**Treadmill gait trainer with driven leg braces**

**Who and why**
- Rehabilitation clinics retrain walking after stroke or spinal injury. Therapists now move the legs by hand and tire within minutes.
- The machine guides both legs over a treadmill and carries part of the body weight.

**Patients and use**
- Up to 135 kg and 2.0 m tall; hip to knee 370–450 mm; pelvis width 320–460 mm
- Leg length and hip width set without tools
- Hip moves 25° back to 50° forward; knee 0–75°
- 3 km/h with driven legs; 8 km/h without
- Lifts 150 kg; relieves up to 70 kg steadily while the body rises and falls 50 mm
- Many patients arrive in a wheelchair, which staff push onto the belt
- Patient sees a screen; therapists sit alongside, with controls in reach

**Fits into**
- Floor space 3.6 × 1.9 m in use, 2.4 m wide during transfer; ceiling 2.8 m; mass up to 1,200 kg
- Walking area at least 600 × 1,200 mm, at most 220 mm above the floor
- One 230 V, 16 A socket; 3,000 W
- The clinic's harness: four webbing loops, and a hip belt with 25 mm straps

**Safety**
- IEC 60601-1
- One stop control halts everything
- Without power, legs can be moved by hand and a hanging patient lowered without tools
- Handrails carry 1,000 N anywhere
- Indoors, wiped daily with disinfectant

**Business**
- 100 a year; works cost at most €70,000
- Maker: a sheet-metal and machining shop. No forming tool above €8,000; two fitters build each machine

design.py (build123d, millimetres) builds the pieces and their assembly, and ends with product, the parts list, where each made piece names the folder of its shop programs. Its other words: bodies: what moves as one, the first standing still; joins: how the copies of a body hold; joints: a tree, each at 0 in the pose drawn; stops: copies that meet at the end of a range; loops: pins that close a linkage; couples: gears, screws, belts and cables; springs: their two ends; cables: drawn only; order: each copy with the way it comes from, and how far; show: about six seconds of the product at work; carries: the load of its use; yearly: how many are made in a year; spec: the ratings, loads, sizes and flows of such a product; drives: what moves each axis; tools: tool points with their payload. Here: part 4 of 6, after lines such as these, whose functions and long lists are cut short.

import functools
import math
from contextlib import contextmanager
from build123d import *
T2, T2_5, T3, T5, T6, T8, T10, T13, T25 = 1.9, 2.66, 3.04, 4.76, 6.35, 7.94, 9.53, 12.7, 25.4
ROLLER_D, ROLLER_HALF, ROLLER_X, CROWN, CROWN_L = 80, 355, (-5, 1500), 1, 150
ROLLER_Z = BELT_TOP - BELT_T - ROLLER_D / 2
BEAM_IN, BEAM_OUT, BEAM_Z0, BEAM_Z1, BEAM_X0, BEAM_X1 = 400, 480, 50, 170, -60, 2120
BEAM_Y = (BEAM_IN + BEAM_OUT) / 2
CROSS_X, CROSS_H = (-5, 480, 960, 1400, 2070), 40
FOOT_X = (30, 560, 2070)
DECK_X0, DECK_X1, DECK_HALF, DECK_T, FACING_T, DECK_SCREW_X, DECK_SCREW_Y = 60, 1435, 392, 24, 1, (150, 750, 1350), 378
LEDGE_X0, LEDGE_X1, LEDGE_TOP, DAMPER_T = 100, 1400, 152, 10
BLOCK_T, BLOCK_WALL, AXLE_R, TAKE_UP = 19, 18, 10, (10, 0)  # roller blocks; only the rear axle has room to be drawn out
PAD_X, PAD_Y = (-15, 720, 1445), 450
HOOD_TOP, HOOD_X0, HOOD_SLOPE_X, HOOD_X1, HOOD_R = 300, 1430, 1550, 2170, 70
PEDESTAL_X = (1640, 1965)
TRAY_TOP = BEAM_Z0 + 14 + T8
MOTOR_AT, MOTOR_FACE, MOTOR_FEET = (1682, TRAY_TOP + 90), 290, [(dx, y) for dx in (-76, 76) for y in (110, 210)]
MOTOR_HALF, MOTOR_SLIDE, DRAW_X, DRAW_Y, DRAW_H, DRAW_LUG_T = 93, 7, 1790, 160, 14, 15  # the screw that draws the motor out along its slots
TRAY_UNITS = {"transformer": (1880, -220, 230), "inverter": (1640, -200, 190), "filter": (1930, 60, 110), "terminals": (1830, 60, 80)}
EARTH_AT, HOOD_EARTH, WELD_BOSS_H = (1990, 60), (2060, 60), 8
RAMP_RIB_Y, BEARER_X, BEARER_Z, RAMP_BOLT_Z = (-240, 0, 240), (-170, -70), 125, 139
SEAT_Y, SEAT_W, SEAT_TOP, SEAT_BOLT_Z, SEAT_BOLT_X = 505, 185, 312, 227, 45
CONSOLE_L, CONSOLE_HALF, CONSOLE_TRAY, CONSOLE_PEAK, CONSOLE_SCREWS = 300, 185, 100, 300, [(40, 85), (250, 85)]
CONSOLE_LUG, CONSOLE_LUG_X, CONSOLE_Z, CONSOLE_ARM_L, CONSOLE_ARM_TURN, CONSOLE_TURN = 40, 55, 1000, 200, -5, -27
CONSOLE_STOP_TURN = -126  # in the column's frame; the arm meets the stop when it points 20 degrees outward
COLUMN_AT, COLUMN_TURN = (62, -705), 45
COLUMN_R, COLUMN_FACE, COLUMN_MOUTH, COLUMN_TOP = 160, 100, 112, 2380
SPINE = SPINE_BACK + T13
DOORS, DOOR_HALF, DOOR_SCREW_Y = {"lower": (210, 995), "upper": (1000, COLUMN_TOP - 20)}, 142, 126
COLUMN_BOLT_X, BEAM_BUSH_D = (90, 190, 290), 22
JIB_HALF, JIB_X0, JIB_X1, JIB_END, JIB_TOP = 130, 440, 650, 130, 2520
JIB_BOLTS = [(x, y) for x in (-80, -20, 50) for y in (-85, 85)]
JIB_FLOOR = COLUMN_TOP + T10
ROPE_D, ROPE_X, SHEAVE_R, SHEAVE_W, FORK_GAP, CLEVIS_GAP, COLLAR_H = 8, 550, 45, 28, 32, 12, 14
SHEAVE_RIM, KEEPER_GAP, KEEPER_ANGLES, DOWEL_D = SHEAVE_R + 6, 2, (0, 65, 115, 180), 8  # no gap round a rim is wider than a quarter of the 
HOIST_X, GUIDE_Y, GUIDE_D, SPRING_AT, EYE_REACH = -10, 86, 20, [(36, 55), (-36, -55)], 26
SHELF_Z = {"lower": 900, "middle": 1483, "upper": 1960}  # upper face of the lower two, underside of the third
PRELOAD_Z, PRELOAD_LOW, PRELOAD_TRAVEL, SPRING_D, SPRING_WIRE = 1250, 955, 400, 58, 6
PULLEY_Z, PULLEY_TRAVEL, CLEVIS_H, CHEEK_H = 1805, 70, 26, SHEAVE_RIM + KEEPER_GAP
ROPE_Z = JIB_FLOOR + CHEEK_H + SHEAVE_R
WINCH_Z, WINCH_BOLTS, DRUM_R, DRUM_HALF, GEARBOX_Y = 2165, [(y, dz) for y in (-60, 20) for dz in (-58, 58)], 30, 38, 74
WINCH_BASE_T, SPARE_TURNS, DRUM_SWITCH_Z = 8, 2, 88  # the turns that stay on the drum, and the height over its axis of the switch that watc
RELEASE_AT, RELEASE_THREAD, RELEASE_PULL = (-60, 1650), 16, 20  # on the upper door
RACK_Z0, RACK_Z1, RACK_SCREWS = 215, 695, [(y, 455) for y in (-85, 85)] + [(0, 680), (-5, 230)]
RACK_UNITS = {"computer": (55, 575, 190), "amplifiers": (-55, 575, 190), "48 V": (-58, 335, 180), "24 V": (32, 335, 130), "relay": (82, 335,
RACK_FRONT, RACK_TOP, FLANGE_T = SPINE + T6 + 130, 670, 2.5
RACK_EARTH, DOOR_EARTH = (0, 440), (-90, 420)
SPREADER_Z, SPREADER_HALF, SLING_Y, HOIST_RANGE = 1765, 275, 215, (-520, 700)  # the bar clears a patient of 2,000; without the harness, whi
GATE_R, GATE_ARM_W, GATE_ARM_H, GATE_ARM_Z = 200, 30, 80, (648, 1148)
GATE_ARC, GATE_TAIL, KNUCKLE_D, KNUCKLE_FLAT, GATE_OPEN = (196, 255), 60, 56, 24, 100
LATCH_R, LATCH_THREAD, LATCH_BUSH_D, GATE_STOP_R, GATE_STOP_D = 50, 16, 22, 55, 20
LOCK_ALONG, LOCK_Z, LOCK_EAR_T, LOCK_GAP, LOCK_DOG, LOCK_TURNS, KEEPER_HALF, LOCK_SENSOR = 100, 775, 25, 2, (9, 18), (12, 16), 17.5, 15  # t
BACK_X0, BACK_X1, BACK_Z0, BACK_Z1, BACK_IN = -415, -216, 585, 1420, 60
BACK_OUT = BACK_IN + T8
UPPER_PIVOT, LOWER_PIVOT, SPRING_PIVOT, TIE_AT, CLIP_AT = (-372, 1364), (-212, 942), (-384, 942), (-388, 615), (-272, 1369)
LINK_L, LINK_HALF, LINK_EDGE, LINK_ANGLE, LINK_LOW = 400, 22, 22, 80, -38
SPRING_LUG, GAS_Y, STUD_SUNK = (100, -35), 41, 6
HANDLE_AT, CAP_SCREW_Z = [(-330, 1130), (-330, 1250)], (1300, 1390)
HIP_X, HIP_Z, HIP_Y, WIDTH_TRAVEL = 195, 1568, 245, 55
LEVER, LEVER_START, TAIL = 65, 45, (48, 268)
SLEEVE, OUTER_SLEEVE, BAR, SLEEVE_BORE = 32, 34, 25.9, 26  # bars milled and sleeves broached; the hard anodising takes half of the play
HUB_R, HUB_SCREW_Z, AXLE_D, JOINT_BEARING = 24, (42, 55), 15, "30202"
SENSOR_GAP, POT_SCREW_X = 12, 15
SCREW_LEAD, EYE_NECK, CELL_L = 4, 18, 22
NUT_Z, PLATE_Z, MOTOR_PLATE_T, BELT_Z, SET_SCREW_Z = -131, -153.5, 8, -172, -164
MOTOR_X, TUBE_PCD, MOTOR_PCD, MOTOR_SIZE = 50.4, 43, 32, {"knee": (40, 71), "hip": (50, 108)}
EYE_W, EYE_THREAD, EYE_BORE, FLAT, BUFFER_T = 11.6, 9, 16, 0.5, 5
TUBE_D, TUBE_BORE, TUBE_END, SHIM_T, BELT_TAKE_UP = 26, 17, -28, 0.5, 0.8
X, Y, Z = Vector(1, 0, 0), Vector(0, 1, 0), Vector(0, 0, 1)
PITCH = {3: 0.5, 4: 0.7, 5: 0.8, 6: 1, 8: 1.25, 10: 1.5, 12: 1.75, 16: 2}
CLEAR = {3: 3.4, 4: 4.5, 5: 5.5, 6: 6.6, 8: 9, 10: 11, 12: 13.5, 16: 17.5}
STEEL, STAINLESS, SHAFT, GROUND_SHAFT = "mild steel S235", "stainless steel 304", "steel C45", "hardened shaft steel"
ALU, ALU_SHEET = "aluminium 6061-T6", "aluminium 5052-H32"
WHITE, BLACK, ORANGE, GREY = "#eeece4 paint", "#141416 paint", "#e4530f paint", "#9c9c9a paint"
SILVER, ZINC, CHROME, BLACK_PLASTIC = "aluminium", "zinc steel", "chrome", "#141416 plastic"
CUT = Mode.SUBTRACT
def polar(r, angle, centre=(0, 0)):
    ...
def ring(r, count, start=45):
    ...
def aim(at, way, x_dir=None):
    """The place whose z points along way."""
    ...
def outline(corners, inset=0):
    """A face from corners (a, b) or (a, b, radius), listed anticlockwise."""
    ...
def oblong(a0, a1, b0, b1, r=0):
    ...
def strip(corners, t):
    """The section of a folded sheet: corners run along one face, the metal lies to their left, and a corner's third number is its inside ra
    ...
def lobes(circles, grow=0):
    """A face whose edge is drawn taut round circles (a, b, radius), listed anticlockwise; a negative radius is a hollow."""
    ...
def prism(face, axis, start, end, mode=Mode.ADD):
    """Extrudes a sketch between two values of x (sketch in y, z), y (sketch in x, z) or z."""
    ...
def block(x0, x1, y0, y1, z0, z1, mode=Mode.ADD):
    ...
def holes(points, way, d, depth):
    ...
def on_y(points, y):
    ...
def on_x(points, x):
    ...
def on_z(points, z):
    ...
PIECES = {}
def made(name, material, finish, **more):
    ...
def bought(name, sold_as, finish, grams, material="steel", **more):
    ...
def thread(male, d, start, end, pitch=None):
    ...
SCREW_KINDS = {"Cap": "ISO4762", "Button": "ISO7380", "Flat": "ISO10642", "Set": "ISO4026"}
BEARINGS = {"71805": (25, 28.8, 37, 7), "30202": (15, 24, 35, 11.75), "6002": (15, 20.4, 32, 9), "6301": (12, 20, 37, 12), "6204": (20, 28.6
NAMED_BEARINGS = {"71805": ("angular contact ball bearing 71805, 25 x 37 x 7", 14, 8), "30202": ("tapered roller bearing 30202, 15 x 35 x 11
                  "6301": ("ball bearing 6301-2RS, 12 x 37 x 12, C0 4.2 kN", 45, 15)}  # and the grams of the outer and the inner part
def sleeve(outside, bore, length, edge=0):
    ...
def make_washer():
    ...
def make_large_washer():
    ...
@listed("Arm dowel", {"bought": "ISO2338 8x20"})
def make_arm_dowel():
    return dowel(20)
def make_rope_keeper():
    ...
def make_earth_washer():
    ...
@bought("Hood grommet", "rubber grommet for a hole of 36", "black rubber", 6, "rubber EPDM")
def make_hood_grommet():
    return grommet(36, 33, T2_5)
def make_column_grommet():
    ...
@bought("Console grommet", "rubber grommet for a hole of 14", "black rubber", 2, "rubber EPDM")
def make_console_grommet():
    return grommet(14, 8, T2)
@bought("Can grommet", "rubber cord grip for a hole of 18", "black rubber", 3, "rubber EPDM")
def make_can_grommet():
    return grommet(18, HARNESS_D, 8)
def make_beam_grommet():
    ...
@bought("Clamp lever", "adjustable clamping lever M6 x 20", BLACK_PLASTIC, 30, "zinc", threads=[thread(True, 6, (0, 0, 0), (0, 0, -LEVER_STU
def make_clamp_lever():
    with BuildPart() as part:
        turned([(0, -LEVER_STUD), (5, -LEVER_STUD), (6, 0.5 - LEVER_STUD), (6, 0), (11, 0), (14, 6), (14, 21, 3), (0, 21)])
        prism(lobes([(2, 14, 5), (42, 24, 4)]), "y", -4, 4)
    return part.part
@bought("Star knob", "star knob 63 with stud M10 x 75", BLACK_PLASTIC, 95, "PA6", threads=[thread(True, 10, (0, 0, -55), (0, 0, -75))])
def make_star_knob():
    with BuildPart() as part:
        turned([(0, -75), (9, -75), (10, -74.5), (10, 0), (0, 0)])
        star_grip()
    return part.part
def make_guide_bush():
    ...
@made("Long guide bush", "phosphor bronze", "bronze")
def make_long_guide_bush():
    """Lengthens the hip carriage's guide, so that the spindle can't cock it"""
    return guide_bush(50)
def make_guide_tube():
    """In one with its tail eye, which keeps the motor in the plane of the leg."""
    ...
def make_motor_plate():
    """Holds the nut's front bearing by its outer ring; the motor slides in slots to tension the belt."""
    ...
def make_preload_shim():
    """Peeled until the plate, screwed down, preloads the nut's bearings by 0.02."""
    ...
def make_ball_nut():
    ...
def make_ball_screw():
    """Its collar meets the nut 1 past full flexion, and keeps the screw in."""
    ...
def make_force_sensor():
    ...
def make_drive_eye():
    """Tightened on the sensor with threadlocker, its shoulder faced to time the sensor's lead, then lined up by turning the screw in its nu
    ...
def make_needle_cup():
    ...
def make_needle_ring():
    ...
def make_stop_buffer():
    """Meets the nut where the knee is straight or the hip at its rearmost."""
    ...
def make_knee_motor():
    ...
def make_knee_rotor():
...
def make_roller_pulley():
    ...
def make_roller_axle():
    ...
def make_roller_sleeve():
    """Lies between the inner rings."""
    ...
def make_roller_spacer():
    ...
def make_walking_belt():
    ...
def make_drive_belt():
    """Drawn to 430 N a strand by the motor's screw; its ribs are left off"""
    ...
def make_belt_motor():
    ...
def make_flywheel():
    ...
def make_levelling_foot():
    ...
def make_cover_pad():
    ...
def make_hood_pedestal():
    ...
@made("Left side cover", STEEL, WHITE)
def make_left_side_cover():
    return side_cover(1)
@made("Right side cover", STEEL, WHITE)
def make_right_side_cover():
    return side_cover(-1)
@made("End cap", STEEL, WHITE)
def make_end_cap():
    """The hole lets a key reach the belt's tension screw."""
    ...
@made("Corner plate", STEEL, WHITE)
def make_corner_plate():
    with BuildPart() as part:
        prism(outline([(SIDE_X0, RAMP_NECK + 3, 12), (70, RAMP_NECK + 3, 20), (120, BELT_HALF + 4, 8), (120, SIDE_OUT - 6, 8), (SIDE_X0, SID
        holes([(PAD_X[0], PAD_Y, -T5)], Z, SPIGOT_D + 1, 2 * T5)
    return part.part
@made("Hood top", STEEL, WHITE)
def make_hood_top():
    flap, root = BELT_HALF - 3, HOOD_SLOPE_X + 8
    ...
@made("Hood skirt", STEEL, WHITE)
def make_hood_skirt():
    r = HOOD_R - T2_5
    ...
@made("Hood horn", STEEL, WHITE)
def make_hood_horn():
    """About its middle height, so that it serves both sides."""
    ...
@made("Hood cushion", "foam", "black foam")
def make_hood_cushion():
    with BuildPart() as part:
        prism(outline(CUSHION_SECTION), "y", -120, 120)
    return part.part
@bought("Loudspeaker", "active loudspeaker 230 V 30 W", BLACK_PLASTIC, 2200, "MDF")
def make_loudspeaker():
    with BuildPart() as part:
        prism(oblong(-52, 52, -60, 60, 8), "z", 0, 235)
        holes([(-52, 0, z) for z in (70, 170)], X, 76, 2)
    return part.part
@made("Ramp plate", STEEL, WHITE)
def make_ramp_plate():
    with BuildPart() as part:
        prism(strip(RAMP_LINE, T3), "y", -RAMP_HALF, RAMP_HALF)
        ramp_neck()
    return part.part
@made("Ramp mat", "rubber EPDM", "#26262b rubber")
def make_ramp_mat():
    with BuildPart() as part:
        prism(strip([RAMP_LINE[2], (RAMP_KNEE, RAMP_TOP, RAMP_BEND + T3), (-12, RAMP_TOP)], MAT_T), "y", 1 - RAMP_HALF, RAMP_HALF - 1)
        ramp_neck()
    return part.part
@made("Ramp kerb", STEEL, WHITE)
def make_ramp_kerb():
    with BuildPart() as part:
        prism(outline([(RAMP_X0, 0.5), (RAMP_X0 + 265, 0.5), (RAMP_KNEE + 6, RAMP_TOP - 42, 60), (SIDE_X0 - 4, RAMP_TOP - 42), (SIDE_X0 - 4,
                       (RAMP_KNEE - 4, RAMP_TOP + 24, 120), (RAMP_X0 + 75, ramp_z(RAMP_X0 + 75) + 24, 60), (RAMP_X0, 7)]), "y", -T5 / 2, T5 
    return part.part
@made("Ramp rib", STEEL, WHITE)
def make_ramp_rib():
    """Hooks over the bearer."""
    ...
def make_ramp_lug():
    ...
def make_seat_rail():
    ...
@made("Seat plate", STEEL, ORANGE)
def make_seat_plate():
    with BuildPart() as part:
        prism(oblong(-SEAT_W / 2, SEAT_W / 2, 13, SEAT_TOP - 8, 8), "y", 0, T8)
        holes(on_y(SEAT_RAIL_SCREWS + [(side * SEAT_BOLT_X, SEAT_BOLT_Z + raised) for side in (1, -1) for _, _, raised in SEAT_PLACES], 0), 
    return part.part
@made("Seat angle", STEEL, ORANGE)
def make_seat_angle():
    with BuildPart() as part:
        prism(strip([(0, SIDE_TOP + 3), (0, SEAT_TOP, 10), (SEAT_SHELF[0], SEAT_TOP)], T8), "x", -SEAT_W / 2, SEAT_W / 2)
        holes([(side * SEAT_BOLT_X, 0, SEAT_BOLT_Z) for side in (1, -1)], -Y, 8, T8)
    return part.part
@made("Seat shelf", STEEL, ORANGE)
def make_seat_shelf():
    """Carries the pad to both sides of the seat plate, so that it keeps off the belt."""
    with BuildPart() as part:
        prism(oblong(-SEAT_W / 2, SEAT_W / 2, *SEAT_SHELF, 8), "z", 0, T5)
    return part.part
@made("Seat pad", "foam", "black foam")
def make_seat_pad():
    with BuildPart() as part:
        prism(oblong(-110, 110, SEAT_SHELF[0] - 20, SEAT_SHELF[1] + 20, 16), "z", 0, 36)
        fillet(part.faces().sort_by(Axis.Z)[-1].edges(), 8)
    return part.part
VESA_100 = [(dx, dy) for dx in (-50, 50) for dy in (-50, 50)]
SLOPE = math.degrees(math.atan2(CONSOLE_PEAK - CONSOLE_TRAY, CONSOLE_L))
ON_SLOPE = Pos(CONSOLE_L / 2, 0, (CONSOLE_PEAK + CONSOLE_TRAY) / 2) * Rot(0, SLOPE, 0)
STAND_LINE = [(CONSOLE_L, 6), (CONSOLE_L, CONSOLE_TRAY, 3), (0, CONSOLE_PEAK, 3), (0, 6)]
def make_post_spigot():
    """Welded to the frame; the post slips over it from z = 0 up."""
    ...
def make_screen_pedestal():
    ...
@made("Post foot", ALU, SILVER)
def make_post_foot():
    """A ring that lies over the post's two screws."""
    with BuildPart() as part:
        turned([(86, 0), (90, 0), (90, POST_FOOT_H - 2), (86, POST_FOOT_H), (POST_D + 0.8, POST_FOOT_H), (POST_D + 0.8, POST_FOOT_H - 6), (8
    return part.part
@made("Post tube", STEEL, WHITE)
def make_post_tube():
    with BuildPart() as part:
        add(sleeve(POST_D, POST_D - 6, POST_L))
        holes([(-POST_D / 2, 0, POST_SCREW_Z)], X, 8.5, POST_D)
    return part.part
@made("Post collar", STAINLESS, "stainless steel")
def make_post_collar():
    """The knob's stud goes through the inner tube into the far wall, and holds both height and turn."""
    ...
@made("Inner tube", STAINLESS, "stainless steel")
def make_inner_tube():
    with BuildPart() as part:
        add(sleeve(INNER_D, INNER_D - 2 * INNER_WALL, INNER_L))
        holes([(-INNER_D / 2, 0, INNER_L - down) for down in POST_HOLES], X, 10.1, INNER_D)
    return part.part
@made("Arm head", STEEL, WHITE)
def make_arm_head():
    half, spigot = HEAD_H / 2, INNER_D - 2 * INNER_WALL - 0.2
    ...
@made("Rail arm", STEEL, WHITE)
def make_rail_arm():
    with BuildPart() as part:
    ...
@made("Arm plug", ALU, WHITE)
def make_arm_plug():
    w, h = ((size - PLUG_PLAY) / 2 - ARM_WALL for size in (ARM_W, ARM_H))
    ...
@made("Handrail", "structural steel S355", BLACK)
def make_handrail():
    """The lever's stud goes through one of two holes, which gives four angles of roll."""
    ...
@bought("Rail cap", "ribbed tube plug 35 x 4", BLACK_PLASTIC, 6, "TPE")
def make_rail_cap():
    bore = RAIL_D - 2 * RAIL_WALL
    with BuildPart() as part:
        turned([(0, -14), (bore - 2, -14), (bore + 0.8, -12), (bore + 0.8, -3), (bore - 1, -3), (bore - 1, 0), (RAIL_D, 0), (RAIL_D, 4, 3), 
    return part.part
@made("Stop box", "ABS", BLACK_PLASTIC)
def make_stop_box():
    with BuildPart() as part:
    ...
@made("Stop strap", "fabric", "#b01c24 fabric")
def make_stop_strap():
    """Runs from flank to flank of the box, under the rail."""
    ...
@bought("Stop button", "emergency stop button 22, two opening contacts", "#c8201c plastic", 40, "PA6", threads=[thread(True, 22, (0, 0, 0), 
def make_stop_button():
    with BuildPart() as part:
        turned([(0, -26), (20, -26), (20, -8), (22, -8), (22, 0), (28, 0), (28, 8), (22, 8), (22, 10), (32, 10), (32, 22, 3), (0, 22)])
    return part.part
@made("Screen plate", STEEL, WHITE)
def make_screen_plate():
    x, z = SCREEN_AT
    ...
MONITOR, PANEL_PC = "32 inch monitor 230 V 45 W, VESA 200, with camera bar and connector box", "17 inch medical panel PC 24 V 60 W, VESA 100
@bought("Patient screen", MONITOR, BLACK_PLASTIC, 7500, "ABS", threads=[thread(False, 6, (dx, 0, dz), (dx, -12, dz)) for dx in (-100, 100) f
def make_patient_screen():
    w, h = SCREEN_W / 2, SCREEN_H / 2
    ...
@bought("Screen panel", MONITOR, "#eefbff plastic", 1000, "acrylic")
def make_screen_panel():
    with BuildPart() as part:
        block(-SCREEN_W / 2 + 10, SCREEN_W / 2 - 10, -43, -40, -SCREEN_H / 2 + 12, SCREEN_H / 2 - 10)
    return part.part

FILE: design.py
@made("Console lug", STEEL, WHITE)
def make_console_lug():
    with BuildPart() as part:
        prism(lobes([(-CONSOLE_LUG, -25, 0), (0, 0, 25), (-CONSOLE_LUG, 25, 0)]), "z", -40, 0)
        holes([(0, 0, 0)], -Z, 12, 40)
    return part.part


@made("Console stop", STEEL, WHITE)
def make_console_stop():
    """Welded to the nose of the column's lug; it rises beside the arm, and keeps the console from swinging out too far."""
    with BuildPart() as part:
        block(20, 50, -8, 8, -40, 30)
        holes([(0, 0, -40)], Z, 50, 40)
        holes([(0, 0, 0)], Z, 68, 30)
    return part.part


@made("Console arm", ALU, WHITE)
def make_console_arm():
    with BuildPart() as part:
        prism(lobes([(0, 0, 25), (CONSOLE_ARM_L, 0, 25)]), "z", 0, 50)
        holes([(x, 0, 0) for x in (0, CONSOLE_ARM_L)], Z, 12.2, 50)
        holes([(x, 0, 50) for x in (0, CONSOLE_ARM_L)], -Z, 20, 14)
    return part.part


@made("Friction washer", "acetal (POM)", "white plastic")
def make_friction_washer():
    return sleeve(48, 13, 2)


@made("Console stand", STEEL, WHITE)
def make_console_stand():
    with BuildPart() as part:
        prism(strip(STAND_LINE, T2), "y", -CONSOLE_HALF + 2 * T2, CONSOLE_HALF - 2 * T2)
        with Locations([ON_SLOPE * Pos(x, y, 0) for x, y in VESA_100]):
            Cylinder(CLEAR[4] / 2, 3 * T2, mode=CUT)
        with Locations(ON_SLOPE):
            Cylinder(14, 3 * T2, mode=CUT)
        holes([(0, 50, 130)], X, 14, T2)
    return part.part


@made("Console cheek", STEEL, WHITE)
def make_console_cheek():
    with BuildPart() as part:
        prism(outline([(0, CONSOLE_TRAY - 30), (CONSOLE_L, CONSOLE_TRAY - 30), (*STAND_LINE[1][:2], 3 + T2), (*STAND_LINE[2][:2], 3 + T2)]), "y", -T2 / 2, T2 / 2)
        holes(on_y(CONSOLE_SCREWS, -T2), Y, CLEAR[5], 2 * T2)
    return part.part


@made("Console rib", STEEL, WHITE)
def make_console_rib():
    """Takes the lug's moment from the thin back to the slope"""
    under = [(x, CONSOLE_PEAK - x * math.tan(math.radians(SLOPE)) - T2 / math.cos(math.radians(SLOPE))) for x in (110, 9)]
    with BuildPart() as part:
        prism(outline([(T2, 60), (T2 + 8, 60), *under, (T2, CONSOLE_PEAK - 14)]), "y", -T5 / 2, T5 / 2)
    return part.part


@made("Console tray", STEEL, WHITE)
def make_console_tray():
    with BuildPart() as part:
        prism(strip([(-CONSOLE_HALF, CONSOLE_TRAY), (-CONSOLE_HALF, 0, 3), (CONSOLE_HALF, 0, 3), (CONSOLE_HALF, CONSOLE_TRAY)], T2), "x", 0, CONSOLE_L)
        holes(on_y(CONSOLE_SCREWS, -CONSOLE_HALF), Y, CLEAR[5], 2 * CONSOLE_HALF)
    return part.part


@bought("Touch screen", PANEL_PC, "#eeece4 plastic", 5200, "ABS", threads=[thread(False, 4, (x, y, 0), (x, y, 10)) for x, y in VESA_100])
def make_touch_screen():
    with BuildPart() as part:
        prism(oblong(-178, 178, -200, 200, 10), "z", 0, 32)
        block(-140, 140, -172, 172, 30, 32, CUT)
        add(make_touch_panel(), mode=CUT)
        holes(on_z(VESA_100, 0), Z, 4, 10)
    return part.part


@bought("Touch panel", PANEL_PC, "#23262b plastic", 300, "acrylic")
def make_touch_panel():
    with BuildPart() as part:
        block(-144, 144, -176, 176, 28, 30)
    return part.part


@bought("Pendant", "hand pendant with enabling key and magnet back, 24 V", "#dcdcd8 plastic", 260, "ABS")
def make_pendant():
    with BuildPart() as part:
        prism(oblong(-32, 32, -85, 85, 14), "z", 0, 20)
        fillet(part.faces().sort_by(Axis.Z)[-1].edges(), 5)
        holes([(x, y, 20) for x in (-13, 13) for y in (10, 35, 60)], -Z, 16, 1)
    return part.part


# ================================================================ putting it together
PLACES, BODIES, JOINS, GROUPS, STEPS = {}, {"frame": []}, [], [], [[]]
JOINTS, STOPS, LOOPS, COUPLES, DRIVES, SPRINGS, TOOLS, CABLES = [], [], [], [], [], [], [], []
ACTUATORS, ACTUATOR_SCREWS, BRACES, CLIPS = {}, {}, {}, {}
HERE, TRAVEL = Location(), 60  # screws without a lock nut are set with threadlocker


def numbers(vector):
    return [round(v, 4) + 0.0 for v in vector]

class Link:
    """A body, with the frame in which its pieces are placed. Putting a piece on it is one step of the assembly."""

    def __init__(self, body, place=HERE):
        self.body, self.place = body, place

    def on(self, place=HERE, body=None):
        return Link(body or self.body, self.place * place)

    def at(self, *point):
        return numbers((self.place * Pos(*point)).position)

    def way(self, vector):
        return numbers(((self.place * Pos(vector)).position - self.place.position).normalized())

    def copy(self, piece, place=HERE, **joins):
        name = getattr(piece, "piece", piece)
        PLACES.setdefault(name, []).append(self.place * place)
        copy = f"{name}-{len(PLACES[name])}"
        BODIES.setdefault(self.body, []).append(copy)
        for kind, others in joins.items():
            JOINS.extend([copy, other, kind] for other in ([others] if isinstance(others, str) else others))
        return copy

    def step(self, copies, way, travel=None, **how):
        STEPS[-1].append({"put": copies, **({"from": self.way(way), "travel": travel or TRAVEL} if way else {}), **how})
        return copies

    def put(self, piece, place=HERE, way=Z, travel=None, **joins):
        if isinstance(place, list):
            return self.step([self.copy(piece, p, **joins) for p in place], way, travel)
        return self.step([self.copy(piece, place, **joins)], way, travel)[0]

    def loop_on(self, piece, place, how, **joins):
        return self.step([self.copy(piece, place, **joins)], None, in_place=how)[0]

    def screws(self, kind, d, length, points, out):
        name = f"{kind} screw M{d}x{length}"
        PIECES[name] = {"bought": f"{SCREW_KINDS[kind]} M{d}x{length}", **({"finish": ZINC} if kind == "Button" else {})}
        return self.put(name, [aim(p, out) for p in points], out, length + 2)

    def nut(self, d, point, out, beside=None, lock=True):
        """beside is the way from which it is brought before the screw's end, where there is no room behind."""
        name = f"{'Lock nut' if lock else 'Nut'} M{d}"
        PIECES[name] = {"bought": f"{'ISO7040' if lock else 'ISO4032'} M{d}"}
        if beside:
            return self.step([self.copy(name, aim(point, out))], None, path=[numbers(Vector(self.way(way)) * far) for way, far in ((out, 16), (beside, 120))])
        return self.put(name, aim(point, out), out, 16)

    def bearing(self, number, inner_body, face, out, seat=(), shaft=(), outer_body=None):
        """A rolling bearing that goes in from out until its outer face lies at face; gives its two rings."""
        place, rings = aim(face, -out), []
        sold_as, *masses = NAMED_BEARINGS.get(number, (f"BEARING {number}", None, None))
        for ring_name, body, fit, grams in zip(("outer", "inner"), (outer_body, inner_body), (seat, shaft), masses):
            PIECES[f"Bearing {number} {ring_name}"] = {"bought": sold_as, **({"finish": "steel", "material": "steel", "grams": grams} if grams else {})}
            rings.append(self.on(body=body).copy(f"Bearing {number} {ring_name}", place, press=fit))
        return self.step(rings, out)

    @contextmanager
    def aside(self, name, way, travel=None, path=None):
        """What is put together inside the block is built on the bench, and then brought in as one."""
        STEPS.append([])
        yield
        GROUPS.append({"group": name, "steps": STEPS.pop()})
        STEPS[-1].append(GROUPS[-1])
        if path:
            self.step(["@" + name], None, path=[numbers(Vector(self.at(*move)) - Vector(self.at(0, 0, 0))) for move in path])
        else:
            self.step(["@" + name], way, travel)

    def joint(self, name, kind, moves, at, axis, span=None, **more):
        JOINTS.append({"name": name, "type": kind, "on": self.body, "moves": moves, "at": self.at(*at), "axis": self.way(axis), **({"range": numbers(span)} if span else {}), **more})


def stop(joint, at, *pair):
    STOPS.append({"joint": joint, "at": at, "between": list(pair)})


FRAME = Link("frame")
COLUMN = FRAME.on(Pos(*COLUMN_AT, 0) * Rot(0, 0, COLUMN_TURN))
HOIST = COLUMN.on(Pos(HOIST_X, 0, 0))
GATE = Link("gate")
PELVIS = Link("pelvis", Pos(HIP_X, 0, HIP_Z))
SIDES = {1: "left", -1: "right"}
FLIP = Rot(180, 0, 0)


def beside(side, inner, t):
    """The place of a plate, drawn from y = 0 to t, whose inner face lies at side * inner."""
    return Pos(0, inner if side > 0 else -inner - t, 0)


def actuator(name, tube, length, base_body, screw_body, tip_body, size):
    """One ball screw drive, pulled out to length between its pins; gives the motor's two parts."""
    nut, rotor, screw = tube.on(body=name + " nut"), tube.on(Pos(MOTOR_X, 0, PLATE_Z), name + " rotor"), tube.on(Pos(0, 0, -length), screw_body)
    motor = {"knee": (make_knee_motor, make_knee_rotor), "hip": (make_hip_motor, make_hip_rotor)}[size]
    housing = tube.put(make_guide_tube)
    with tube.aside(name + " screw set", -Z):
        ball_nut, ball_screw = tube.step([nut.copy(make_ball_nut, Pos(0, 0, NUT_Z)), screw.copy(make_ball_screw, Pos(0, 0, EYE_NECK + CELL_L))], Z)
        tube.bearing("71805", nut.body, (0, 0, NUT_Z), Z, housing, ball_nut)
        tube.bearing("71805", nut.body, (0, 0, NUT_Z - 24), -Z, housing, ball_nut)
    face = PLATE_Z - MOTOR_PLATE_T
    tube.put(make_preload_shim, Pos(0, 0, NUT_Z - 24 - SHIM_T), -Z)
    tube.put(make_motor_plate, Pos(0, 0, PLATE_Z), -Z)
    tube.screws("Cap", 3, 14, on_z(ring(TUBE_PCD / 2, 4), face), -Z)
    parts = tube.step([tube.copy(motor[0], Pos(MOTOR_X, 0, PLATE_Z)), rotor.copy(motor[1])], Z)
    tube.screws("Cap", 3, 14, [(MOTOR_X + x, y, face) for x, y in ring(MOTOR_PCD / 2, 4)], -Z)
    large = nut.put(make_nut_pulley, Pos(0, 0, BELT_Z), -Z)
    nut.screws("Set", 3, 4, [(0, 14 - FLAT, SET_SCREW_Z)], Y)
    small = rotor.put(make_motor_pulley, Pos(0, 0, BELT_Z - PLATE_Z), -Z)
    rotor.screws("Set", 3, 4, [(0, 7 - FLAT, SET_SCREW_Z - PLATE_Z)], Y)
    belt = tube.loop_on(make_timing_belt, Pos(0, 0, BELT_Z), "threaded")
    screw.put(make_stop_buffer, Pos(0, 0, EYE_NECK + CELL_L), -Z, 20, press=ball_screw)
    screw.put(make_force_sensor, Pos(0, 0, EYE_NECK), -Z)
    tip = screw.on(Rot(0, 180, 0))
    for end, eye, pin_body in ((tip, tip.put(make_drive_eye), tip_body), (tube, housing, base_body)):
        end.step([end.copy(make_needle_cup, aim((0, -5, 0), Y), press=eye), end.on(body=pin_body).copy(make_needle_ring, aim((0, -6, 0), Y))], Y)
    tube.joint(nut.body, "hinge", nut.body, (0, 0, NUT_Z - 12), Z)
    tube.joint(rotor.body, "hinge", rotor.body, (MOTOR_X, 0, PLATE_Z + 30), Z)
    COUPLES.append({"follows": nut.body, "drive": name + " stroke", "ratio": 360 / SCREW_LEAD, "between": [ball_nut, ball_screw], "unit": True})
    COUPLES.append({"follows": rotor.body, "drive": nut.body, "between": [small, large], "belt": belt})
    ACTUATORS[name], ACTUATOR_SCREWS[name] = (tube, length, PLATE_Z + MOTOR_SIZE[size][1] + 18), screw_body
    return parts


def eye_pin(link, at, face, length, spacer=None, way=X, out=Y):
    """Bolt, spacers and nut through a drive's eye; face is half the width over its fork."""
    at = Vector(at)
    if spacer:
        link.put(spacer, [aim(at + Y * (side * 6), Y * side) for side in (1, -1)], way)
    link.screws("Cap", 8, length, [at + out * face], out)
    link.nut(8, at - out * face, -out, way if face < SLEEVE / 2 else None, lock=spacer is not make_lever_spacer)  # no room for a lock nut at a lever


def sheave(name, link, middle, axis, way, pin=None):
    """A rope pulley on two bearings between two cheeks, or on a pillar."""
    seat = link.on(aim(middle, axis))
    with link.aside(name, way):
        wheel = seat.on(body=name).put(make_sheave)
        for side in (1, -1):
            seat.put(make_sheave_spacer, aim((0, 0, 0), Z * side), Z * side)
            seat.bearing("6301", link.body, (0, 0, side * SHEAVE_W / 2), Z * side, wheel, outer_body=name)
            seat.put(make_sheave_spacer, aim((0, 0, side * SHEAVE_W / 2), Z * side), Z * side)
    if pin == "pillar":
        seat.screws("Cap", 12, 55, [(0, 0, FORK_GAP / 2)], Z)
    else:
        seat.put(pin, Pos(0, 0, FORK_GAP / 2 + T6), Z, 62) if pin else seat.screws("Cap", 12, 60, [(0, 0, FORK_GAP / 2 + T6)], Z)
        seat.nut(12, (0, 0, -FORK_GAP / 2 - T6), -Z)
    seat.joint(name, "hinge", name, (0, 0, 0), Z)


def keepers(link, cheeks, angles):
    """Pins through both cheeks that keep a slack rope in its groove."""
    link.put(make_rope_keeper, [aim(p, Y) for p in on_y([keeper_at(angle) for angle in angles], -22.5)], Y, 50, press=cheeks)


def fork(link, piece, weld, gap=FORK_GAP):
    return [link.put(piece, beside(side, gap / 2, T6), weld=weld) for side in (1, -1)]


def casings(link, units):
    """Screws down units (piece, place, length)."""
    for piece, place, length in units:
        link.put(piece, place, (place * Pos(Z)).position - place.position)
        link.on(place).screws("Cap", 5, 8, [(0, side * (length / 2 + 9), FLANGE_T) for side in (1, -1)], Z)


def earth_stud(link, sheet=None):
    """Screw and toothed washer for an earth lead; a thin sheet gets a welded boss."""
    if sheet:
        link.put(make_weld_boss, weld=sheet)
        link = link.on(Pos(0, 0, WELD_BOSS_H))
    link.put(make_earth_washer)
    link.screws("Cap", 5, 6, [(0, 0, 0.6)], Z)


# ---------------------------------------------------------------- base frame and treadmill
def build_base():
    beams = [FRAME.put(make_side_beam, Pos(0, -BEAM_Y, 0))]
    crosses = FRAME.put(make_cross_beam, [Pos(x, 0, BEAM_Z0 + CROSS_H / 2) for x in CROSS_X], Y, weld=beams)
    tray = FRAME.put(make_motor_tray, way=Y, weld=beams)
    beams.append(FRAME.put(make_side_beam, Pos(0, BEAM_Y, 0), Y, weld=[*crosses, tray]))
    FRAME.put(make_floor_pan, way=-Z, weld=crosses[1:4])
    FRAME.put(make_draw_lug, Pos(DRAW_X, DRAW_Y, TRAY_TOP), weld=tray)
    outriggers = FRAME.put(make_outrigger, [Pos(0, side * 340, BEAM_Z0 - 12.5) for side in SIDES], -Z, weld=crosses[0])
    bearer = FRAME.put(make_ramp_bearer, Pos(sum(BEARER_X) / 2, 0, (BEAM_Z0 + BEARER_Z) / 2), weld=outriggers)
    FRAME.put(make_ramp_lug, [Pos(sum(BEARER_X) / 2, side * (RAMP_RIB_Y[2] - T5 / 2 - 10), 0) for side in SIDES], weld=bearer)
    for side, beam in zip((-1, 1), beams):
        FRAME.put(make_deck_ledge, Pos(0, side * DECK_SCREW_Y, 0), weld=beam)
        FRAME.put(make_roller_block, [Pos(x, side * AXLE_SCREW_Y, ROLLER_Z) * Rot(0, 0, turn) * Pos(-AXLE_R - room, 0, 0) for x, turn, room in zip(ROLLER_X, (0, 180), TAKE_UP)], weld=beam)
        FRAME.put(make_cover_pad, [Pos(x, side * PAD_Y, BEAM_Z1) for x in PAD_X[1:]], weld=beam)
        FRAME.put(make_post_spigot, Pos(PAD_X[0], side * PAD_Y, POST_FOOT_Z), weld=beam)
        FRAME.put(make_hood_pedestal, [Pos(x, side * BEAM_Y, BEAM_Z1) for x in PEDESTAL_X[:1 + (side < 0)]], weld=beam)
        FRAME.put(make_foot_boss, [Pos(x, side * BEAM_Y, BEAM_Z0) * FLIP for x in FOOT_X[side < 0:]], -Z, weld=beam)
        FRAME.put(make_seat_rail, Pos(0, side * (SEAT_Y + 460) / 2, 0), -Z, weld=beam)
    pedestal = FRAME.put(make_screen_pedestal, Pos(PEDESTAL_X[1], BEAM_Y, BEAM_Z1), weld=beams[1])
    FRAME.put(make_post_spigot, Pos(PEDESTAL_X[1], BEAM_Y, HOOD_TOP), weld=pedestal)
    FRAME.put(make_beam_bush, [Pos(x, -BEAM_Y, BEAM_Z0) for x in COLUMN_BOLT_X], travel=130, weld=beams[0])
    for x, y, out in zip(BEAM_PORTS, (-BEAM_OUT, -BEAM_IN), (-Y, Y)):
        FRAME.put(make_beam_grommet, aim((x, y, PORT_Z), out), out, 20, snap=beams[0])
    FRAME.put(make_levelling_foot, [Pos(x, side * BEAM_Y, 0) for side in SIDES for x in FOOT_X[side < 0:]], -Z)


def roller(name, axle, piece):
    """A roller on its axle, with piece in its left end; gives the tube and that end."""
    turning = axle.on(body=name)
    with axle.aside(name, Y, 2 * AXLE_HALF):
        tube = turning.put(make_roller_tube, aim((0, -ROLLER_HALF, 0), Y))
        ends = [turning.put(piece if side > 0 else make_roller_plug, aim((0, side * ROLLER_HALF, 0), Y * side), Y * side, weld=tube) for side in SIDES]
        axle.put(make_roller_sleeve, aim((0, 0.2 - INNER_RINGS, 0), Y), Y, 2 * PLUG_FACE)
        for side, end in zip(SIDES, ends):
            turning.bearing("6204", "frame", (0, side * PLUG_FACE, 0), Y * side, end)
        axle.put(make_roller_axle, way=Y)
        for side in SIDES:
            axle.put(make_roller_spacer, aim((0, side * PLUG_FACE, 0), Y * side), Y * side)
    axle.joint(name, "hinge", name, (0, 0, 0), -Y)
    return tube, ends[0]


def build_treadmill():
    """The endless belts go over deck and rollers on the bench, and all is let down into the frame as one."""
    axles, deck_z = [FRAME.on(Pos(x, 0, ROLLER_Z)) for x in ROLLER_X], LEDGE_TOP + DAMPER_T
    spots = [(x, side * DECK_SCREW_Y) for x in DECK_SCREW_X for side in SIDES]
    FRAME.put(make_deck_damper, [Pos(p) for p in on_z(spots, LEDGE_TOP)])
    with FRAME.aside("running gear", Z, 160):
        deck = FRAME.put(make_deck, Pos(0, 0, deck_z))
        FRAME.put(make_deck_facing, Pos(0, 0, deck_z + DECK_T), glue=deck)
        belt = FRAME.put(make_walking_belt, way=Y, travel=2 * DECK_HALF)
        rear, _ = roller("rear roller", axles[0], make_roller_plug)
        front, pulley = roller("belt", axles[1], make_roller_pulley)
        drive_belt = FRAME.put(make_drive_belt, way=Y)
    for axle, outward, room, length in zip(axles, (-X, X), TAKE_UP, (50, 35)):
        axle.screws("Cap", 8, length, [outward * (AXLE_R + room + BLOCK_WALL) + Y * (side * AXLE_SCREW_Y) for side in SIDES], outward)
    FRAME.put(make_end_washer, [Pos(p) for p in on_z(spots, deck_z + DECK_T + FACING_T)], travel=10)
    FRAME.screws("Button", 8, 50, on_z(spots, deck_z + DECK_T + FACING_T + T2), Z)
    motor, feet = FRAME.on(Pos(MOTOR_AT[0], 0, MOTOR_AT[1])), [(MOTOR_AT[0] + dx, y) for dx, y in MOTOR_FEET]
    parts = motor.step([motor.copy(make_belt_motor), motor.on(body="flywheel").copy(make_flywheel)], None, path=[[0, -25, 0], [0, 0, 200]])
    FRAME.screws("Cap", 8, 45, [(DRAW_X + DRAW_LUG_T, DRAW_Y, TRAY_TOP + DRAW_H)], X)
    FRAME.put(make_large_washer, [Pos(p) for p in on_z(feet, TRAY_TOP + 10)], travel=10)
    FRAME.screws("Cap", 8, 20, on_z(feet, TRAY_TOP + 11.6), Z)
    motor.joint("flywheel", "hinge", "flywheel", (0, MOTOR_FACE - 50, 0), -Y)
    COUPLES.append({"follows": "rear roller", "drive": "belt", "between": [rear, front], "belt": belt})
    COUPLES.append({"follows": "flywheel", "drive": "belt", "between": [parts[1], pulley], "belt": drive_belt})
    DRIVES.append({"joint": "belt", "by": parts, "rated": 26, "peak": 50, "speed": 3700})  # 10 km/h
    casings(FRAME, [(piece, Pos(x, y, TRAY_TOP), length) for piece, (x, y, length) in zip((make_transformer, make_inverter, make_mains_filter, make_terminal_box), TRAY_UNITS.values())])
    earth_stud(FRAME.on(Pos(*EARTH_AT, TRAY_TOP)))


# ---------------------------------------------------------------- column, weight support and jib
HINGE = FRAME.on(Pos(*HINGE_AT, 0) * Rot(0, 0, HINGE_TURN))
CONSOLE_PIVOT = COLUMN.on(Pos(CONSOLE_LUG_X, -COLUMN_R - CONSOLE_LUG, CONSOLE_Z))
RELEASE_SEAT = COLUMN.on(aim((COLUMN_FACE + T2, *RELEASE_AT), X, Y))
LOCK = FRAME.on(LOCK_FRAME)
GATE_SWITCH = LOCK.on(aim((KEEPER_FACE + LOCK_SENSOR, KEEPER_HALF, 0), Y))


def build_column():
    with FRAME.aside("column", -Y):
        foot = FRAME.put(make_column_foot)
        front = COLUMN.put(make_front_shell, weld=foot)
        rear = COLUMN.put(make_rear_shell, weld=foot)
        spine = COLUMN.put(make_column_spine, weld=[foot, front, rear])
        COLUMN.put(make_column_top, weld=[front, rear, spine])
        lugs = HINGE.put(make_hinge_lug, [Pos(0, 0, z) for z in LUG_Z], Y, weld=front)
        posts = HINGE.put(make_gate_stop, [Pos(p) for p in on_z(GATE_STOPS, LUG_Z[0] + T10)], weld=lugs[0])
        keeper = LOCK.put(make_lock_keeper, way=-X, weld=rear)
        console_lug = CONSOLE_PIVOT.put(make_console_lug, Rot(0, 0, -90), -Y, weld=front)
        CONSOLE_PIVOT.put(make_console_stop, Rot(0, 0, CONSOLE_STOP_TURN), -Y, weld=console_lug)
        COLUMN.put(make_foot_cover, way=X, weld=[front, rear])
        FRAME.put(make_levelling_foot, Pos(*COLUMN_AT, 0), -Z)
        for side, shell in ((-1, front), (1, rear)):
            COLUMN.put(make_column_grommet, [aim(p, Y * side) for p in on_y(CABLE_PORTS[side], side * COLUMN_R)], Y * side, 20, snap=shell)
        GATE_SWITCH.put(make_gate_switch, travel=15)
    FRAME.screws("Cap", 12, 140, [(x, -BEAM_Y, BEAM_Z1) for x in COLUMN_BOLT_X], Z)
    COLUMN.put(make_electronics_tray, way=X)
    COLUMN.screws("Button", 6, 16, on_x(RACK_SCREWS, SPINE + T6), X)
    earth_stud(COLUMN.on(aim(on_x([RACK_EARTH], SPINE + T6)[0], X)))
    pieces = (make_computer, make_servo_amplifiers, make_drive_supply, make_logic_supply, make_safety_relay)
    casings(COLUMN, [(piece, aim((SPINE + T6, y, z), X, Y), height) for piece, (y, z, height) in zip(pieces, RACK_UNITS.values())])
    return lugs, posts, keeper


def carriage(link, piece):
    """A plate with two guide bushes; gives the plate and the first bush."""
    plate = link.put(piece)
    return plate, link.put(make_guide_bush, [Pos(0, side * GUIDE_Y, 0) for side in SIDES], press=plate)[0]


def build_hoist():
    preload, pulley = HOIST.on(Pos(0, 0, PRELOAD_Z), "preload"), HOIST.on(Pos(0, 0, PULLEY_Z), "pulley")
    lower, middle, upper = (HOIST.on(Pos(0, 0, z)) for z in SHELF_Z.values())
    low, tail, tip = PRELOAD_LOW - PRELOAD_Z, SHELF_Z["middle"] + CLEVIS_H, PULLEY_Z - T13 - CLEVIS_H

    def on_rods(piece, z):
        return HOIST.put(piece, [Pos(0, side * GUIDE_Y, z) for side in SIDES], travel=SHELF_Z["upper"] - z + 5)[0]

    def collar(z):
        ring_ = on_rods(make_stop_collar, z)
        HOIST.screws("Set", 6, 6, [(GUIDE_D / 2 + 6, side * GUIDE_Y, z + COLLAR_H / 2) for side in SIDES], X)
        return ring_

    with HOIST.aside("weight support", X):
        lower.put(make_lower_shelf)
        lower.put(make_guide_rod, [Pos(0, side * GUIDE_Y, 0) for side in SIDES])
        lower.screws("Cap", 8, 25, [(0, side * GUIDE_Y, -T8) for side in SIDES], -Z)
        motor = lower.step([lower.copy(make_preload_motor, Pos(0, 0, -T8)), lower.on(body="preload screw").copy(make_preload_hub)], -Z)
        lower.screws("Cap", 6, 18, on_z(GEAR_BOLTS, 0), Z)
        lower.put(make_preload_sensor, Pos(*SENSOR_AT, 0))
        collars = [collar(PRELOAD_LOW - 17 - COLLAR_H)]
        with preload.aside("preload carriage", Z, GUIDE_L + 60):
            plate, preload_bush = carriage(preload, make_preload_plate)
            preload.put(make_eye_bolt, [Pos(p) for p in on_z(SPRING_AT, 0)])
            nut, screw = preload.step([preload.copy(make_preload_nut), lower.on(body="preload screw").copy(make_preload_screw)], Z)
            preload.screws("Cap", 5, 20, on_z(NUT_BOLTS, 8), Z)
        lower.on(body="preload screw").put(make_hub_pin, aim((-13, 0, HUB_PIN_Z), X), X, 30, press=motor[1])
        collars.append(collar(PRELOAD_LOW + PRELOAD_TRAVEL + 2))
        with middle.aside("middle shelf", Z, 620):
            plate = middle.put(make_middle_shelf)
            middle.put(make_shelf_flange, way=-Z, weld=plate)
            fork(middle, make_clevis_ear, plate, CLEVIS_GAP)
            middle.put(make_guide_bush, aim((0, 0, -T8), -Z), -Z, press=plate)
            middle.put(make_distance_sensor, Pos(*SENSOR_AT, 0))
        for x, y in SPRING_AT:
            spring = HOIST.put(make_main_spring, Pos(x, y, PRELOAD_Z + HOOK_REACH) * Rot(0, 0, 90), travel=200)
            SPRINGS.append({"copy": spring, "from": ["preload", preload.at(x, y, HOOK_REACH)], "to": ["pulley", pulley.at(x, y, -T13 - HOOK_REACH)]})
        on_rods(make_lower_stop_sleeve, SHELF_Z["middle"])
        collars.append(collar(PULLEY_COLLARS[0]))
        with pulley.aside("pulley carriage", Z, 260):
            plate = pulley.put(make_pulley_plate)
            cheeks = fork(pulley, make_sheave_cheek, plate)
            fork(pulley.on(Pos(0, 0, -T13) * FLIP), make_clevis_ear, plate, CLEVIS_GAP)
            pulley_bush = pulley.put(make_guide_bush, [Pos(0, side * GUIDE_Y, 0) for side in SIDES], press=plate)[0]
            pulley.put(make_eye_bolt, [aim(p, -Z, X) for p in on_z(SPRING_AT, -T13)], -Z)
            sheave("moving sheave", pulley, (0, 0, CHEEK_H), Y, Z)
            keepers(pulley, cheeks, KEEPER_ANGLES[::3])
        collars.append(collar(PULLEY_COLLARS[1]))
        on_rods(make_upper_stop_sleeve, PULLEY_COLLARS[1] + COLLAR_H)
        upper.put(make_upper_shelf)
        upper.screws("Cap", 8, 25, [(0, side * GUIDE_Y, T8) for side in SIDES], Z)
        with HOIST.aside("force drive", X):
            force = actuator("force", HOIST.on(Pos(0, 0, tail) * FLIP), tip - tail, "frame", "pulley", "pulley", "knee")
        eye_pin(HOIST, (0, 0, tail), CLEVIS_GAP / 2 + T6, 35)
        eye_pin(HOIST.on(body="pulley"), (0, 0, tip), CLEVIS_GAP / 2 + T6, 35)
    COLUMN.screws("Cap", 10, 20, on_x(SHELF_BOLTS, SPINE + T8), X)
    winch = COLUMN.on(Pos(SPINE, 0, WINCH_Z))
    hoist = winch.step([winch.copy(make_winch), winch.on(body="drum").copy(make_winch_drum, Pos(DRUM_X, 0, 0))], X)
    winch.screws("Cap", 10, 20, on_x(WINCH_BOLTS[::2], WINCH_BASE_T), X)
    with winch.aside("drum switch", X, 220):
        winch.put(make_switch_bracket)
        winch.put(make_proximity_switch, Pos(DRUM_SWITCH))
    winch.screws("Cap", 10, 25, on_x(WINCH_BOLTS[1::2], WINCH_BASE_T + T3), X)

    HOIST.joint("preload", "slide", "preload", (0, GUIDE_Y, PRELOAD_Z), Z, (low, low + PRELOAD_TRAVEL))
    HOIST.joint("preload screw", "hinge", "preload screw", (0, 0, SHELF_Z["lower"] - 30), Z)
    HOIST.joint("force stroke", "slide", "pulley", (0, GUIDE_Y, PULLEY_Z), Z, (-PULLEY_TRAVEL / 2, PULLEY_TRAVEL / 2))
    winch.joint("drum", "hinge", "drum", (DRUM_X, 0, 0), Y, [v / math.radians(DRUM_R) for v in HOIST_RANGE])
    for joint, at, bush, ring_ in zip(("preload", "preload", "force stroke", "force stroke"), (low, low + PRELOAD_TRAVEL, -PULLEY_TRAVEL / 2, PULLEY_TRAVEL / 2), (preload_bush, preload_bush, pulley_bush, pulley_bush), collars):
        stop(joint, at, bush, ring_)
    COUPLES.append({"follows": "preload screw", "drive": "preload", "ratio": -360 / SCREW_LEAD, "between": [screw, nut], "unit": True})
    COUPLES.append({"follows": "hoist", "drive": "drum", "ratio": math.radians(DRUM_R), "drum": hoist[1]})
    # The springs pull 1,600 N at most. The brakes of winch and preload motor close without current.
    DRIVES.append({"joint": "preload", "by": motor, "rated": 1800, "peak": 3000, "speed": 60, "brake": True})
    DRIVES.append({"joint": "force stroke", "by": force, "rated": 510, "peak": 1500, "speed": 320})
    DRIVES.append({"joint": "drum", "by": hoist, "rated": 60, "peak": 90, "speed": 115, "brake": True})

def build_jib():
    first, last = COLUMN.on(Pos(HOIST_X + 2 * SHEAVE_R, 0, JIB_FLOOR)), FRAME.on(Pos(ROPE_X, -SHEAVE_R, JIB_FLOOR) * Rot(0, 0, 90))
    with FRAME.aside("jib", Z):
        floor = FRAME.put(make_jib_floor)
        cheeks = [fork(link, make_sheave_cheek, floor) for link in (first, last)]
        FRAME.put(make_sheave_pillar, Pos(*ROPE_KNEE, JIB_FLOOR), weld=floor)
        FRAME.put(make_lid_pillar, [Pos(p) for p in on_z(PILLARS, JIB_FLOOR)], weld=floor)
        outer = FRAME.put(make_outer_web, weld=floor)
        inner = FRAME.put(make_inner_web, weld=[floor, outer])
        FRAME.put(make_jib_rim, weld=outer)
    COLUMN.screws("Cap", 12, 25, on_z(JIB_BOLTS, JIB_FLOOR), Z)
    sheave("column sheave", first, (0, 0, CHEEK_H), Y, Z)
    sheave("knee sheave", FRAME, (*ROPE_KNEE, ROPE_Z), Z, Z, "pillar")
    sheave("last sheave", last, (0, 0, CHEEK_H), Y, Z, make_load_pin)
    keepers(first, cheeks[0], KEEPER_ANGLES[2:])
    keepers(last, cheeks[1], KEEPER_ANGLES[:2])
    FRAME.put(make_proximity_switch, Pos(ROPE_X, 32, JIB_FLOOR))
    FRAME.put(make_jib_lid)
    FRAME.screws("Button", 6, 12, on_z(PILLARS, JIB_TOP), Z)
    for name, piece in zip(DOORS, (make_lower_door, make_upper_door)):
        with COLUMN.aside(name + " door", X, 20):
            sheet = COLUMN.put(piece)
            if name == "lower":
                earth_stud(COLUMN.on(aim(on_x([DOOR_EARTH], COLUMN_FACE)[0], -X)), sheet)
            else:  # lets a hanging patient down without current or tools
                handle = RELEASE_SEAT.step([RELEASE_SEAT.copy(make_release_socket), RELEASE_SEAT.on(body="release").copy(make_release_handle)], Z)
                RELEASE_SEAT.put(make_release_nut, Pos(0, 0, -T2) * FLIP, -Z, RELEASE_THREAD)
                RELEASE_SEAT.joint("release", "slide", "release", (0, 0, 4), Z, (0, RELEASE_PULL), holds_by=handle)
        COLUMN.screws("Button", 5, 8, [(COLUMN_FACE + T2, side * DOOR_SCREW_Y, z) for side in SIDES for z in DOOR_SCREW_Z[name]], X)


SPREADER = Link("spreader", Pos(ROPE_X, 0, SPREADER_Z))


def build_spreader():
    with SPREADER.aside("spreader", X):
        bar = SPREADER.put(make_spreader_bar)
        SPREADER.put(make_spreader_pad, way=Y)
        SPREADER.put(make_eye_bolt, Pos(0, 0, 20))
        for at, way in SPREADER_EYES[1:]:
            anchor = SPREADER.put(make_strap_anchor, Pos(at) * FLIP, way)
            eye = SPREADER.on(Pos(at) * Pos(0, 0, -ANCHOR_REACH))
            hooks = eye.put(make_karabiner, [Pos(side * SLING_SPREAD, 0, -SLING_DROP) for side in SIDES], -Z)
            sling = eye.loop_on(make_sling, HERE, "threaded", tie=anchor, linked=hooks)
            eye.put(make_sling_splice, Pos(0, 0, -SLING_DROP - 5 - SLING_T), -Z, 10, sew=sling)
    FRAME.joint("hoist", "cord", "spreader", (ROPE_X, 0, COLUMN_TOP), -Z, HOIST_RANGE)
    TOOLS.append({"on": bar, "at": SPREADER.at(0, 0, -20), "payload_kg": 150})


# ---------------------------------------------------------------- gate and parallelogram
def link_frame(body, at):
    return Link(body, Pos(at[0], 0, at[1]) * Rot(0, -LINK_ANGLE, 0))


def gas_length(angle):
    return math.dist(SPRING_PIVOT, polar(SPRING_LUG[1], angle + 90, polar(SPRING_LUG[0], angle, UPPER_PIVOT)))


def pivoted_link(link, piece):
    """A link with its bearings."""
    arm = link.put(piece)
    for x, body in ((0, "gate"), (LINK_L, "pelvis")):
        between = aim((x, BEARINGS["6002"][3] - LINK_HALF, 0), Y)
        link.put(make_link_sleeve, between, Y, press=arm)
        link.bearing("6002", body, (x, -LINK_HALF, 0), -Y, arm)
        link.on(body=body).put(make_pivot_sleeve, between, Y)
        link.bearing("6002", body, (x, LINK_HALF, 0), Y, arm)
    return arm


def pivot(link, at, axle, face, spacers=(), way=X):
    """Spacers (piece, side, from) go in from way; then the axle is pushed through the reamed holes of both plates, whose outer faces lie at face."""
    for piece, side, start in spacers:
        link.put(piece, aim(on_y([at], side * start)[0], Y * side), way)
    link.put(axle, aim(on_y([at], 0)[0], Y), Y, 2 * face + 5)
    for side in SIDES:
        link.put(make_axle_washer, aim(on_y([at], side * face)[0], Y * side), Y * side, 10)
        link.screws("Button", 8, 16, on_y([at], side * (face + T2)), Y * side)


def build_gate(lugs, posts, keeper):
    hinge, lock = HINGE.on(body="gate"), LOCK.on(body="gate")
    with GATE.aside("gate", Vector(-1, -1, 0)):
        right = GATE.put(make_right_post_cheek, beside(-1, BACK_IN, T8))
        bars = GATE.put(make_link_stop, [aim(p, Y) for p in on_y(LINK_STOPS, 0)], Y, weld=right)
        walls = [GATE.put(piece, way=Y, weld=right) for piece in (make_post_back, make_post_front)]
        GATE.put(make_left_post_cheek, beside(1, BACK_IN, T8), Y, weld=bars + walls)
        plate = GATE.put(make_arm_plate, way=-Y, weld=right)
        arms = [GATE.put(piece, Pos(0, 0, z + GATE_ARM_H / 2), -Y, weld=plate) for piece, z in zip((make_lower_gate_arm, make_upper_gate_arm), GATE_ARM_Z)]
        knuckles = [hinge.put(make_gate_knuckle, Pos(0, 0, z), -X, weld=arm) for z, arm in zip(GATE_ARM_Z, arms)]
        hinge.put(make_latch_bush, Pos(LATCH_R, 0, GATE_ARM_Z[0]), travel=90, weld=arms[0])
        lock.put(make_lock_ear, weld=arms[0])
        GATE.put(make_gate_shield, way=Vector(-1, -1, 0), weld=arms)
        hinge.put(make_guide_bush, aim((0, 0, GATE_ARM_Z[0]), -Z), -Z, press=knuckles[0])
        hinge.put(make_guide_bush, Pos(0, 0, GATE_ARM_Z[1] + GATE_ARM_H), press=knuckles[1])
    HINGE.put(make_hinge_shims, Pos(0, 0, GATE_ARM_Z[1] + GATE_ARM_H + 2), -X)
    HINGE.put(make_hinge_pin, Pos(0, 0, LUG_Z[0] - HINGE_PIN_OUT))
    for z, out in ((LUG_Z[1] + T10, Z), (LUG_Z[0] - HINGE_PIN_OUT, -Z)):
        HINGE.put(make_end_washer, aim((0, 0, z), out), out)
        HINGE.screws("Button", 8, 20, [Z * z + out * T2], out)
    latch = hinge.on(Pos(LATCH_R, 0, GATE_ARM_Z[0] + GATE_ARM_H))
    catch = latch.step([latch.copy(make_latch_body), latch.on(body="latch").copy(make_latch_pin)], Z, 100)
    latch.joint("latch", "slide", "latch", (0, 0, 0), Z, (0, 10), holds_by=catch)
    screw = lock.on(body="lock").put(make_lock_screw, aim((KEEPER_FACE - LOCK_STUD, 0, 0), -X), -X)
    lock.joint("lock", "screw", "lock", (0, 0, 0), -X, (0, 360 * LOCK_TURNS[1]), pitch=PITCH[12], comes_out=True)
    stop("lock", 0, screw, keeper)
    HINGE.joint("gate", "hinge", "gate", (0, 0, GATE_ARM_Z[0] + 8), Z, (0, GATE_OPEN), after={"latch": 10, "lock": 360 * LOCK_TURNS[0]}, holds_by=[catch[1], lugs[0]])
    for at, post_ in zip((0, GATE_OPEN), posts):
        stop("gate", at, arms[0], post_)

    upper, lower = link_frame("upper link", UPPER_PIVOT), link_frame("lower link", LOWER_PIVOT)
    lug = upper.at(SPRING_LUG[0], GAS_Y, SPRING_LUG[1])
    lean = Rot(0, math.degrees(math.atan2(lug[0] - SPRING_PIVOT[0], lug[2] - SPRING_PIVOT[1])), 0)
    gas_rod, gas_tube = Link("gas rod", Pos(SPRING_PIVOT[0], GAS_Y, SPRING_PIVOT[1]) * lean), Link("gas tube", Pos(lug) * lean)
    post_spacers = [(make_post_spacer, side, LINK_HALF) for side in SIDES]
    pivot(GATE, TIE_AT, make_post_axle, BACK_OUT)
    with GATE.aside("upper link", Z):
        pivoted_link(upper, make_upper_link)
        stud = upper.on(aim((SPRING_LUG[0], LINK_HALF, SPRING_LUG[1]), Y))
        stud.put(make_spring_stud)
        gas = GATE.step([gas_tube.copy(make_gas_spring_tube), gas_rod.copy(make_gas_spring_rod)], Y)
        stud.put(make_end_washer, Pos(0, 0, GAS_Y - LINK_HALF + 5.2))
        stud.screws("Button", 8, 45, [(0, 0, GAS_Y - LINK_HALF + 5.2 + T2)], Z)
    pivot(GATE, UPPER_PIVOT, make_post_axle, BACK_OUT, post_spacers, Z)
    pivot(GATE, SPRING_PIVOT, make_post_axle, BACK_OUT, [(make_eye_spacer, 1, GAS_Y + 5.2), (make_long_eye_spacer, -1, 5.2 - GAS_Y)])
    with GATE.aside("lower link", X):
        arm = pivoted_link(lower, make_lower_link)
    pivot(GATE, LOWER_PIVOT, make_post_axle, BACK_OUT, post_spacers)
    GATE.put(make_cable_clip, aim(on_y([CLIP_AT], -BACK_IN)[0], Y, X))
    GATE.screws("Button", 8, 16, on_y([CLIP_AT], -BACK_OUT), -Y)
    GATE.put(make_post_cap, way=-X)
    GATE.put(make_washer, [aim((BACK_X0 - 3, 0, z), -X) for z in CAP_SCREW_Z], -X)
    GATE.screws("Cap", 6, 12, [(BACK_X0 - 4.6, 0, z) for z in CAP_SCREW_Z], -X)
    GATE.put(make_gate_handle, aim((HANDLE_AT[0][0], BACK_OUT, (HANDLE_AT[0][1] + HANDLE_AT[1][1]) / 2), Y, Z), Y)
    GATE.screws("Cap", 6, 16, on_y(HANDLE_AT, BACK_OUT + 9), Y)

    span = LINK_ANGLE - LINK_LOW
    GATE.joint("lift", "hinge", "lower link", on_y([LOWER_PIVOT], 0)[0], Y, (0, span), holds_by=gas, after={name + " knee": 70 for name in SIDES.values()})  # at the lowest, the lifters of straight legs would lie on the belt
    GATE.joint("upper link", "hinge", "upper link", on_y([UPPER_PIVOT], 0)[0], Y)
    lower.joint("holder", "hinge", "pelvis", (LINK_L, 0, 0), Y)
    gas_rod.on(body="gate").joint("gas swing", "hinge", "gas rod", (0, 0, 0), Y)
    gas_rod.joint("gas stroke", "slide", "gas tube", (0, 0, 260), Z, (gas_length(LINK_LOW) - gas_length(LINK_ANGLE), 0))
    LOOPS.append({"between": ["upper link", "pelvis"], "at": upper.at(LINK_L, 0, 0), "axis": [0, 1, 0]})
    LOOPS.append({"between": ["gas tube", "upper link"], "at": lug, "axis": [0, 1, 0]})
    for at, bar in zip((0, span), bars):
        stop("lift", at, arm, bar)


# ---------------------------------------------------------------- legs
def pin_distance(angle):
    return math.dist(TAIL, polar(LEVER, 90 - angle))


def joint_bearings(link, child, housing):
    """Two tapered roller bearings, back to back."""
    between = aim((0, BEARING_W - SLEEVE / 2, 0), Y)
    link.put(make_hub_sleeve, between, Y, press=housing)
    link.bearing(JOINT_BEARING, child, (0, -SLEEVE / 2, 0), -Y, housing)
    link.on(body=child).put(make_axle_sleeve, between, Y)
    link.bearing(JOINT_BEARING, child, (0, SLEEVE / 2, 0), Y, housing)
    for side in SIDES:
        link.on(body=child).put(make_joint_shim, aim((0, side * SLEEVE / 2, 0), Y * side), Y * side)


def joint_drive(name, base, child, angle, out, size):
    """The actuator of a hip or knee, on its tail pin; angle is the lever's, from the upper brace."""
    tip = polar(LEVER, 90 - angle)
    tube = base.on(Pos(TAIL[0], 0, TAIL[1]) * Rot(0, math.degrees(math.atan2(TAIL[0] - tip[0], TAIL[1] - tip[1])), 0), name + " tube")
    with base.aside(name + " drive", X):
        parts = actuator(name, tube, pin_distance(angle), base.body, name + " screw", child, size)
    eye_pin(base, on_y([TAIL], 0)[0], *((SLEEVE / 2, 45) if size == "hip" else (SLEEVE / 2 + T6, 55, make_tail_spacer)), out=out)
    tube.on(body=base.body).joint(name + " swing", "hinge", tube.body, (0, 0, 0), Y)
    tube.joint(name + " stroke", "slide", name + " screw", (0, 0, NUT_Z - 20), -Z, [pin_distance(LEVER_START + turn) - pin_distance(angle) for turn in (0, 90)])
    LOOPS.append({"between": [name + " screw", child], "at": base.at(tip[0], 0, tip[1]), "axis": base.way(Y)})
    BRACES[name] = base
    return parts


def joint_pins(base, lever, pin, out):
    """Axle, lever pin and potentiometer of a hip or knee."""
    turning, face = base.on(body=lever.body), OUTER_SLEEVE / 2 + T6
    axle = turning.put(make_joint_axle, aim(out * face, out), out)
    turning.put(make_axle_washer, aim(out * -face, -out), -out)
    turning.screws("Button", 8, 16, [out * (-face - T2)], -out)
    eye_pin(lever, on_y([pin], 0)[0], face, 55, make_lever_spacer, out=Vector(base.way(out)))
    plate = SLEEVE / 2 + SENSOR_GAP
    base.put(make_sensor_spacer, [aim(out * (SLEEVE / 2) + Z * z, out) for z in HUB_SCREW_Z], out)
    base.put(make_sensor_plate, beside(out.Y, plate, T3), out)
    base.screws("Button", 5, 30, [out * (plate + T3) + Z * z for z in HUB_SCREW_Z], out)
    place = aim(out * (plate + T3), out, X)
    base.step([base.copy(make_potentiometer, place), turning.copy(make_potentiometer_shaft, place, glue=axle)], out)
    base.screws("Cap", 3, 6, [out * (plate + T3 + 3) + X * (side * POT_SCREW_X) for side in SIDES], out)
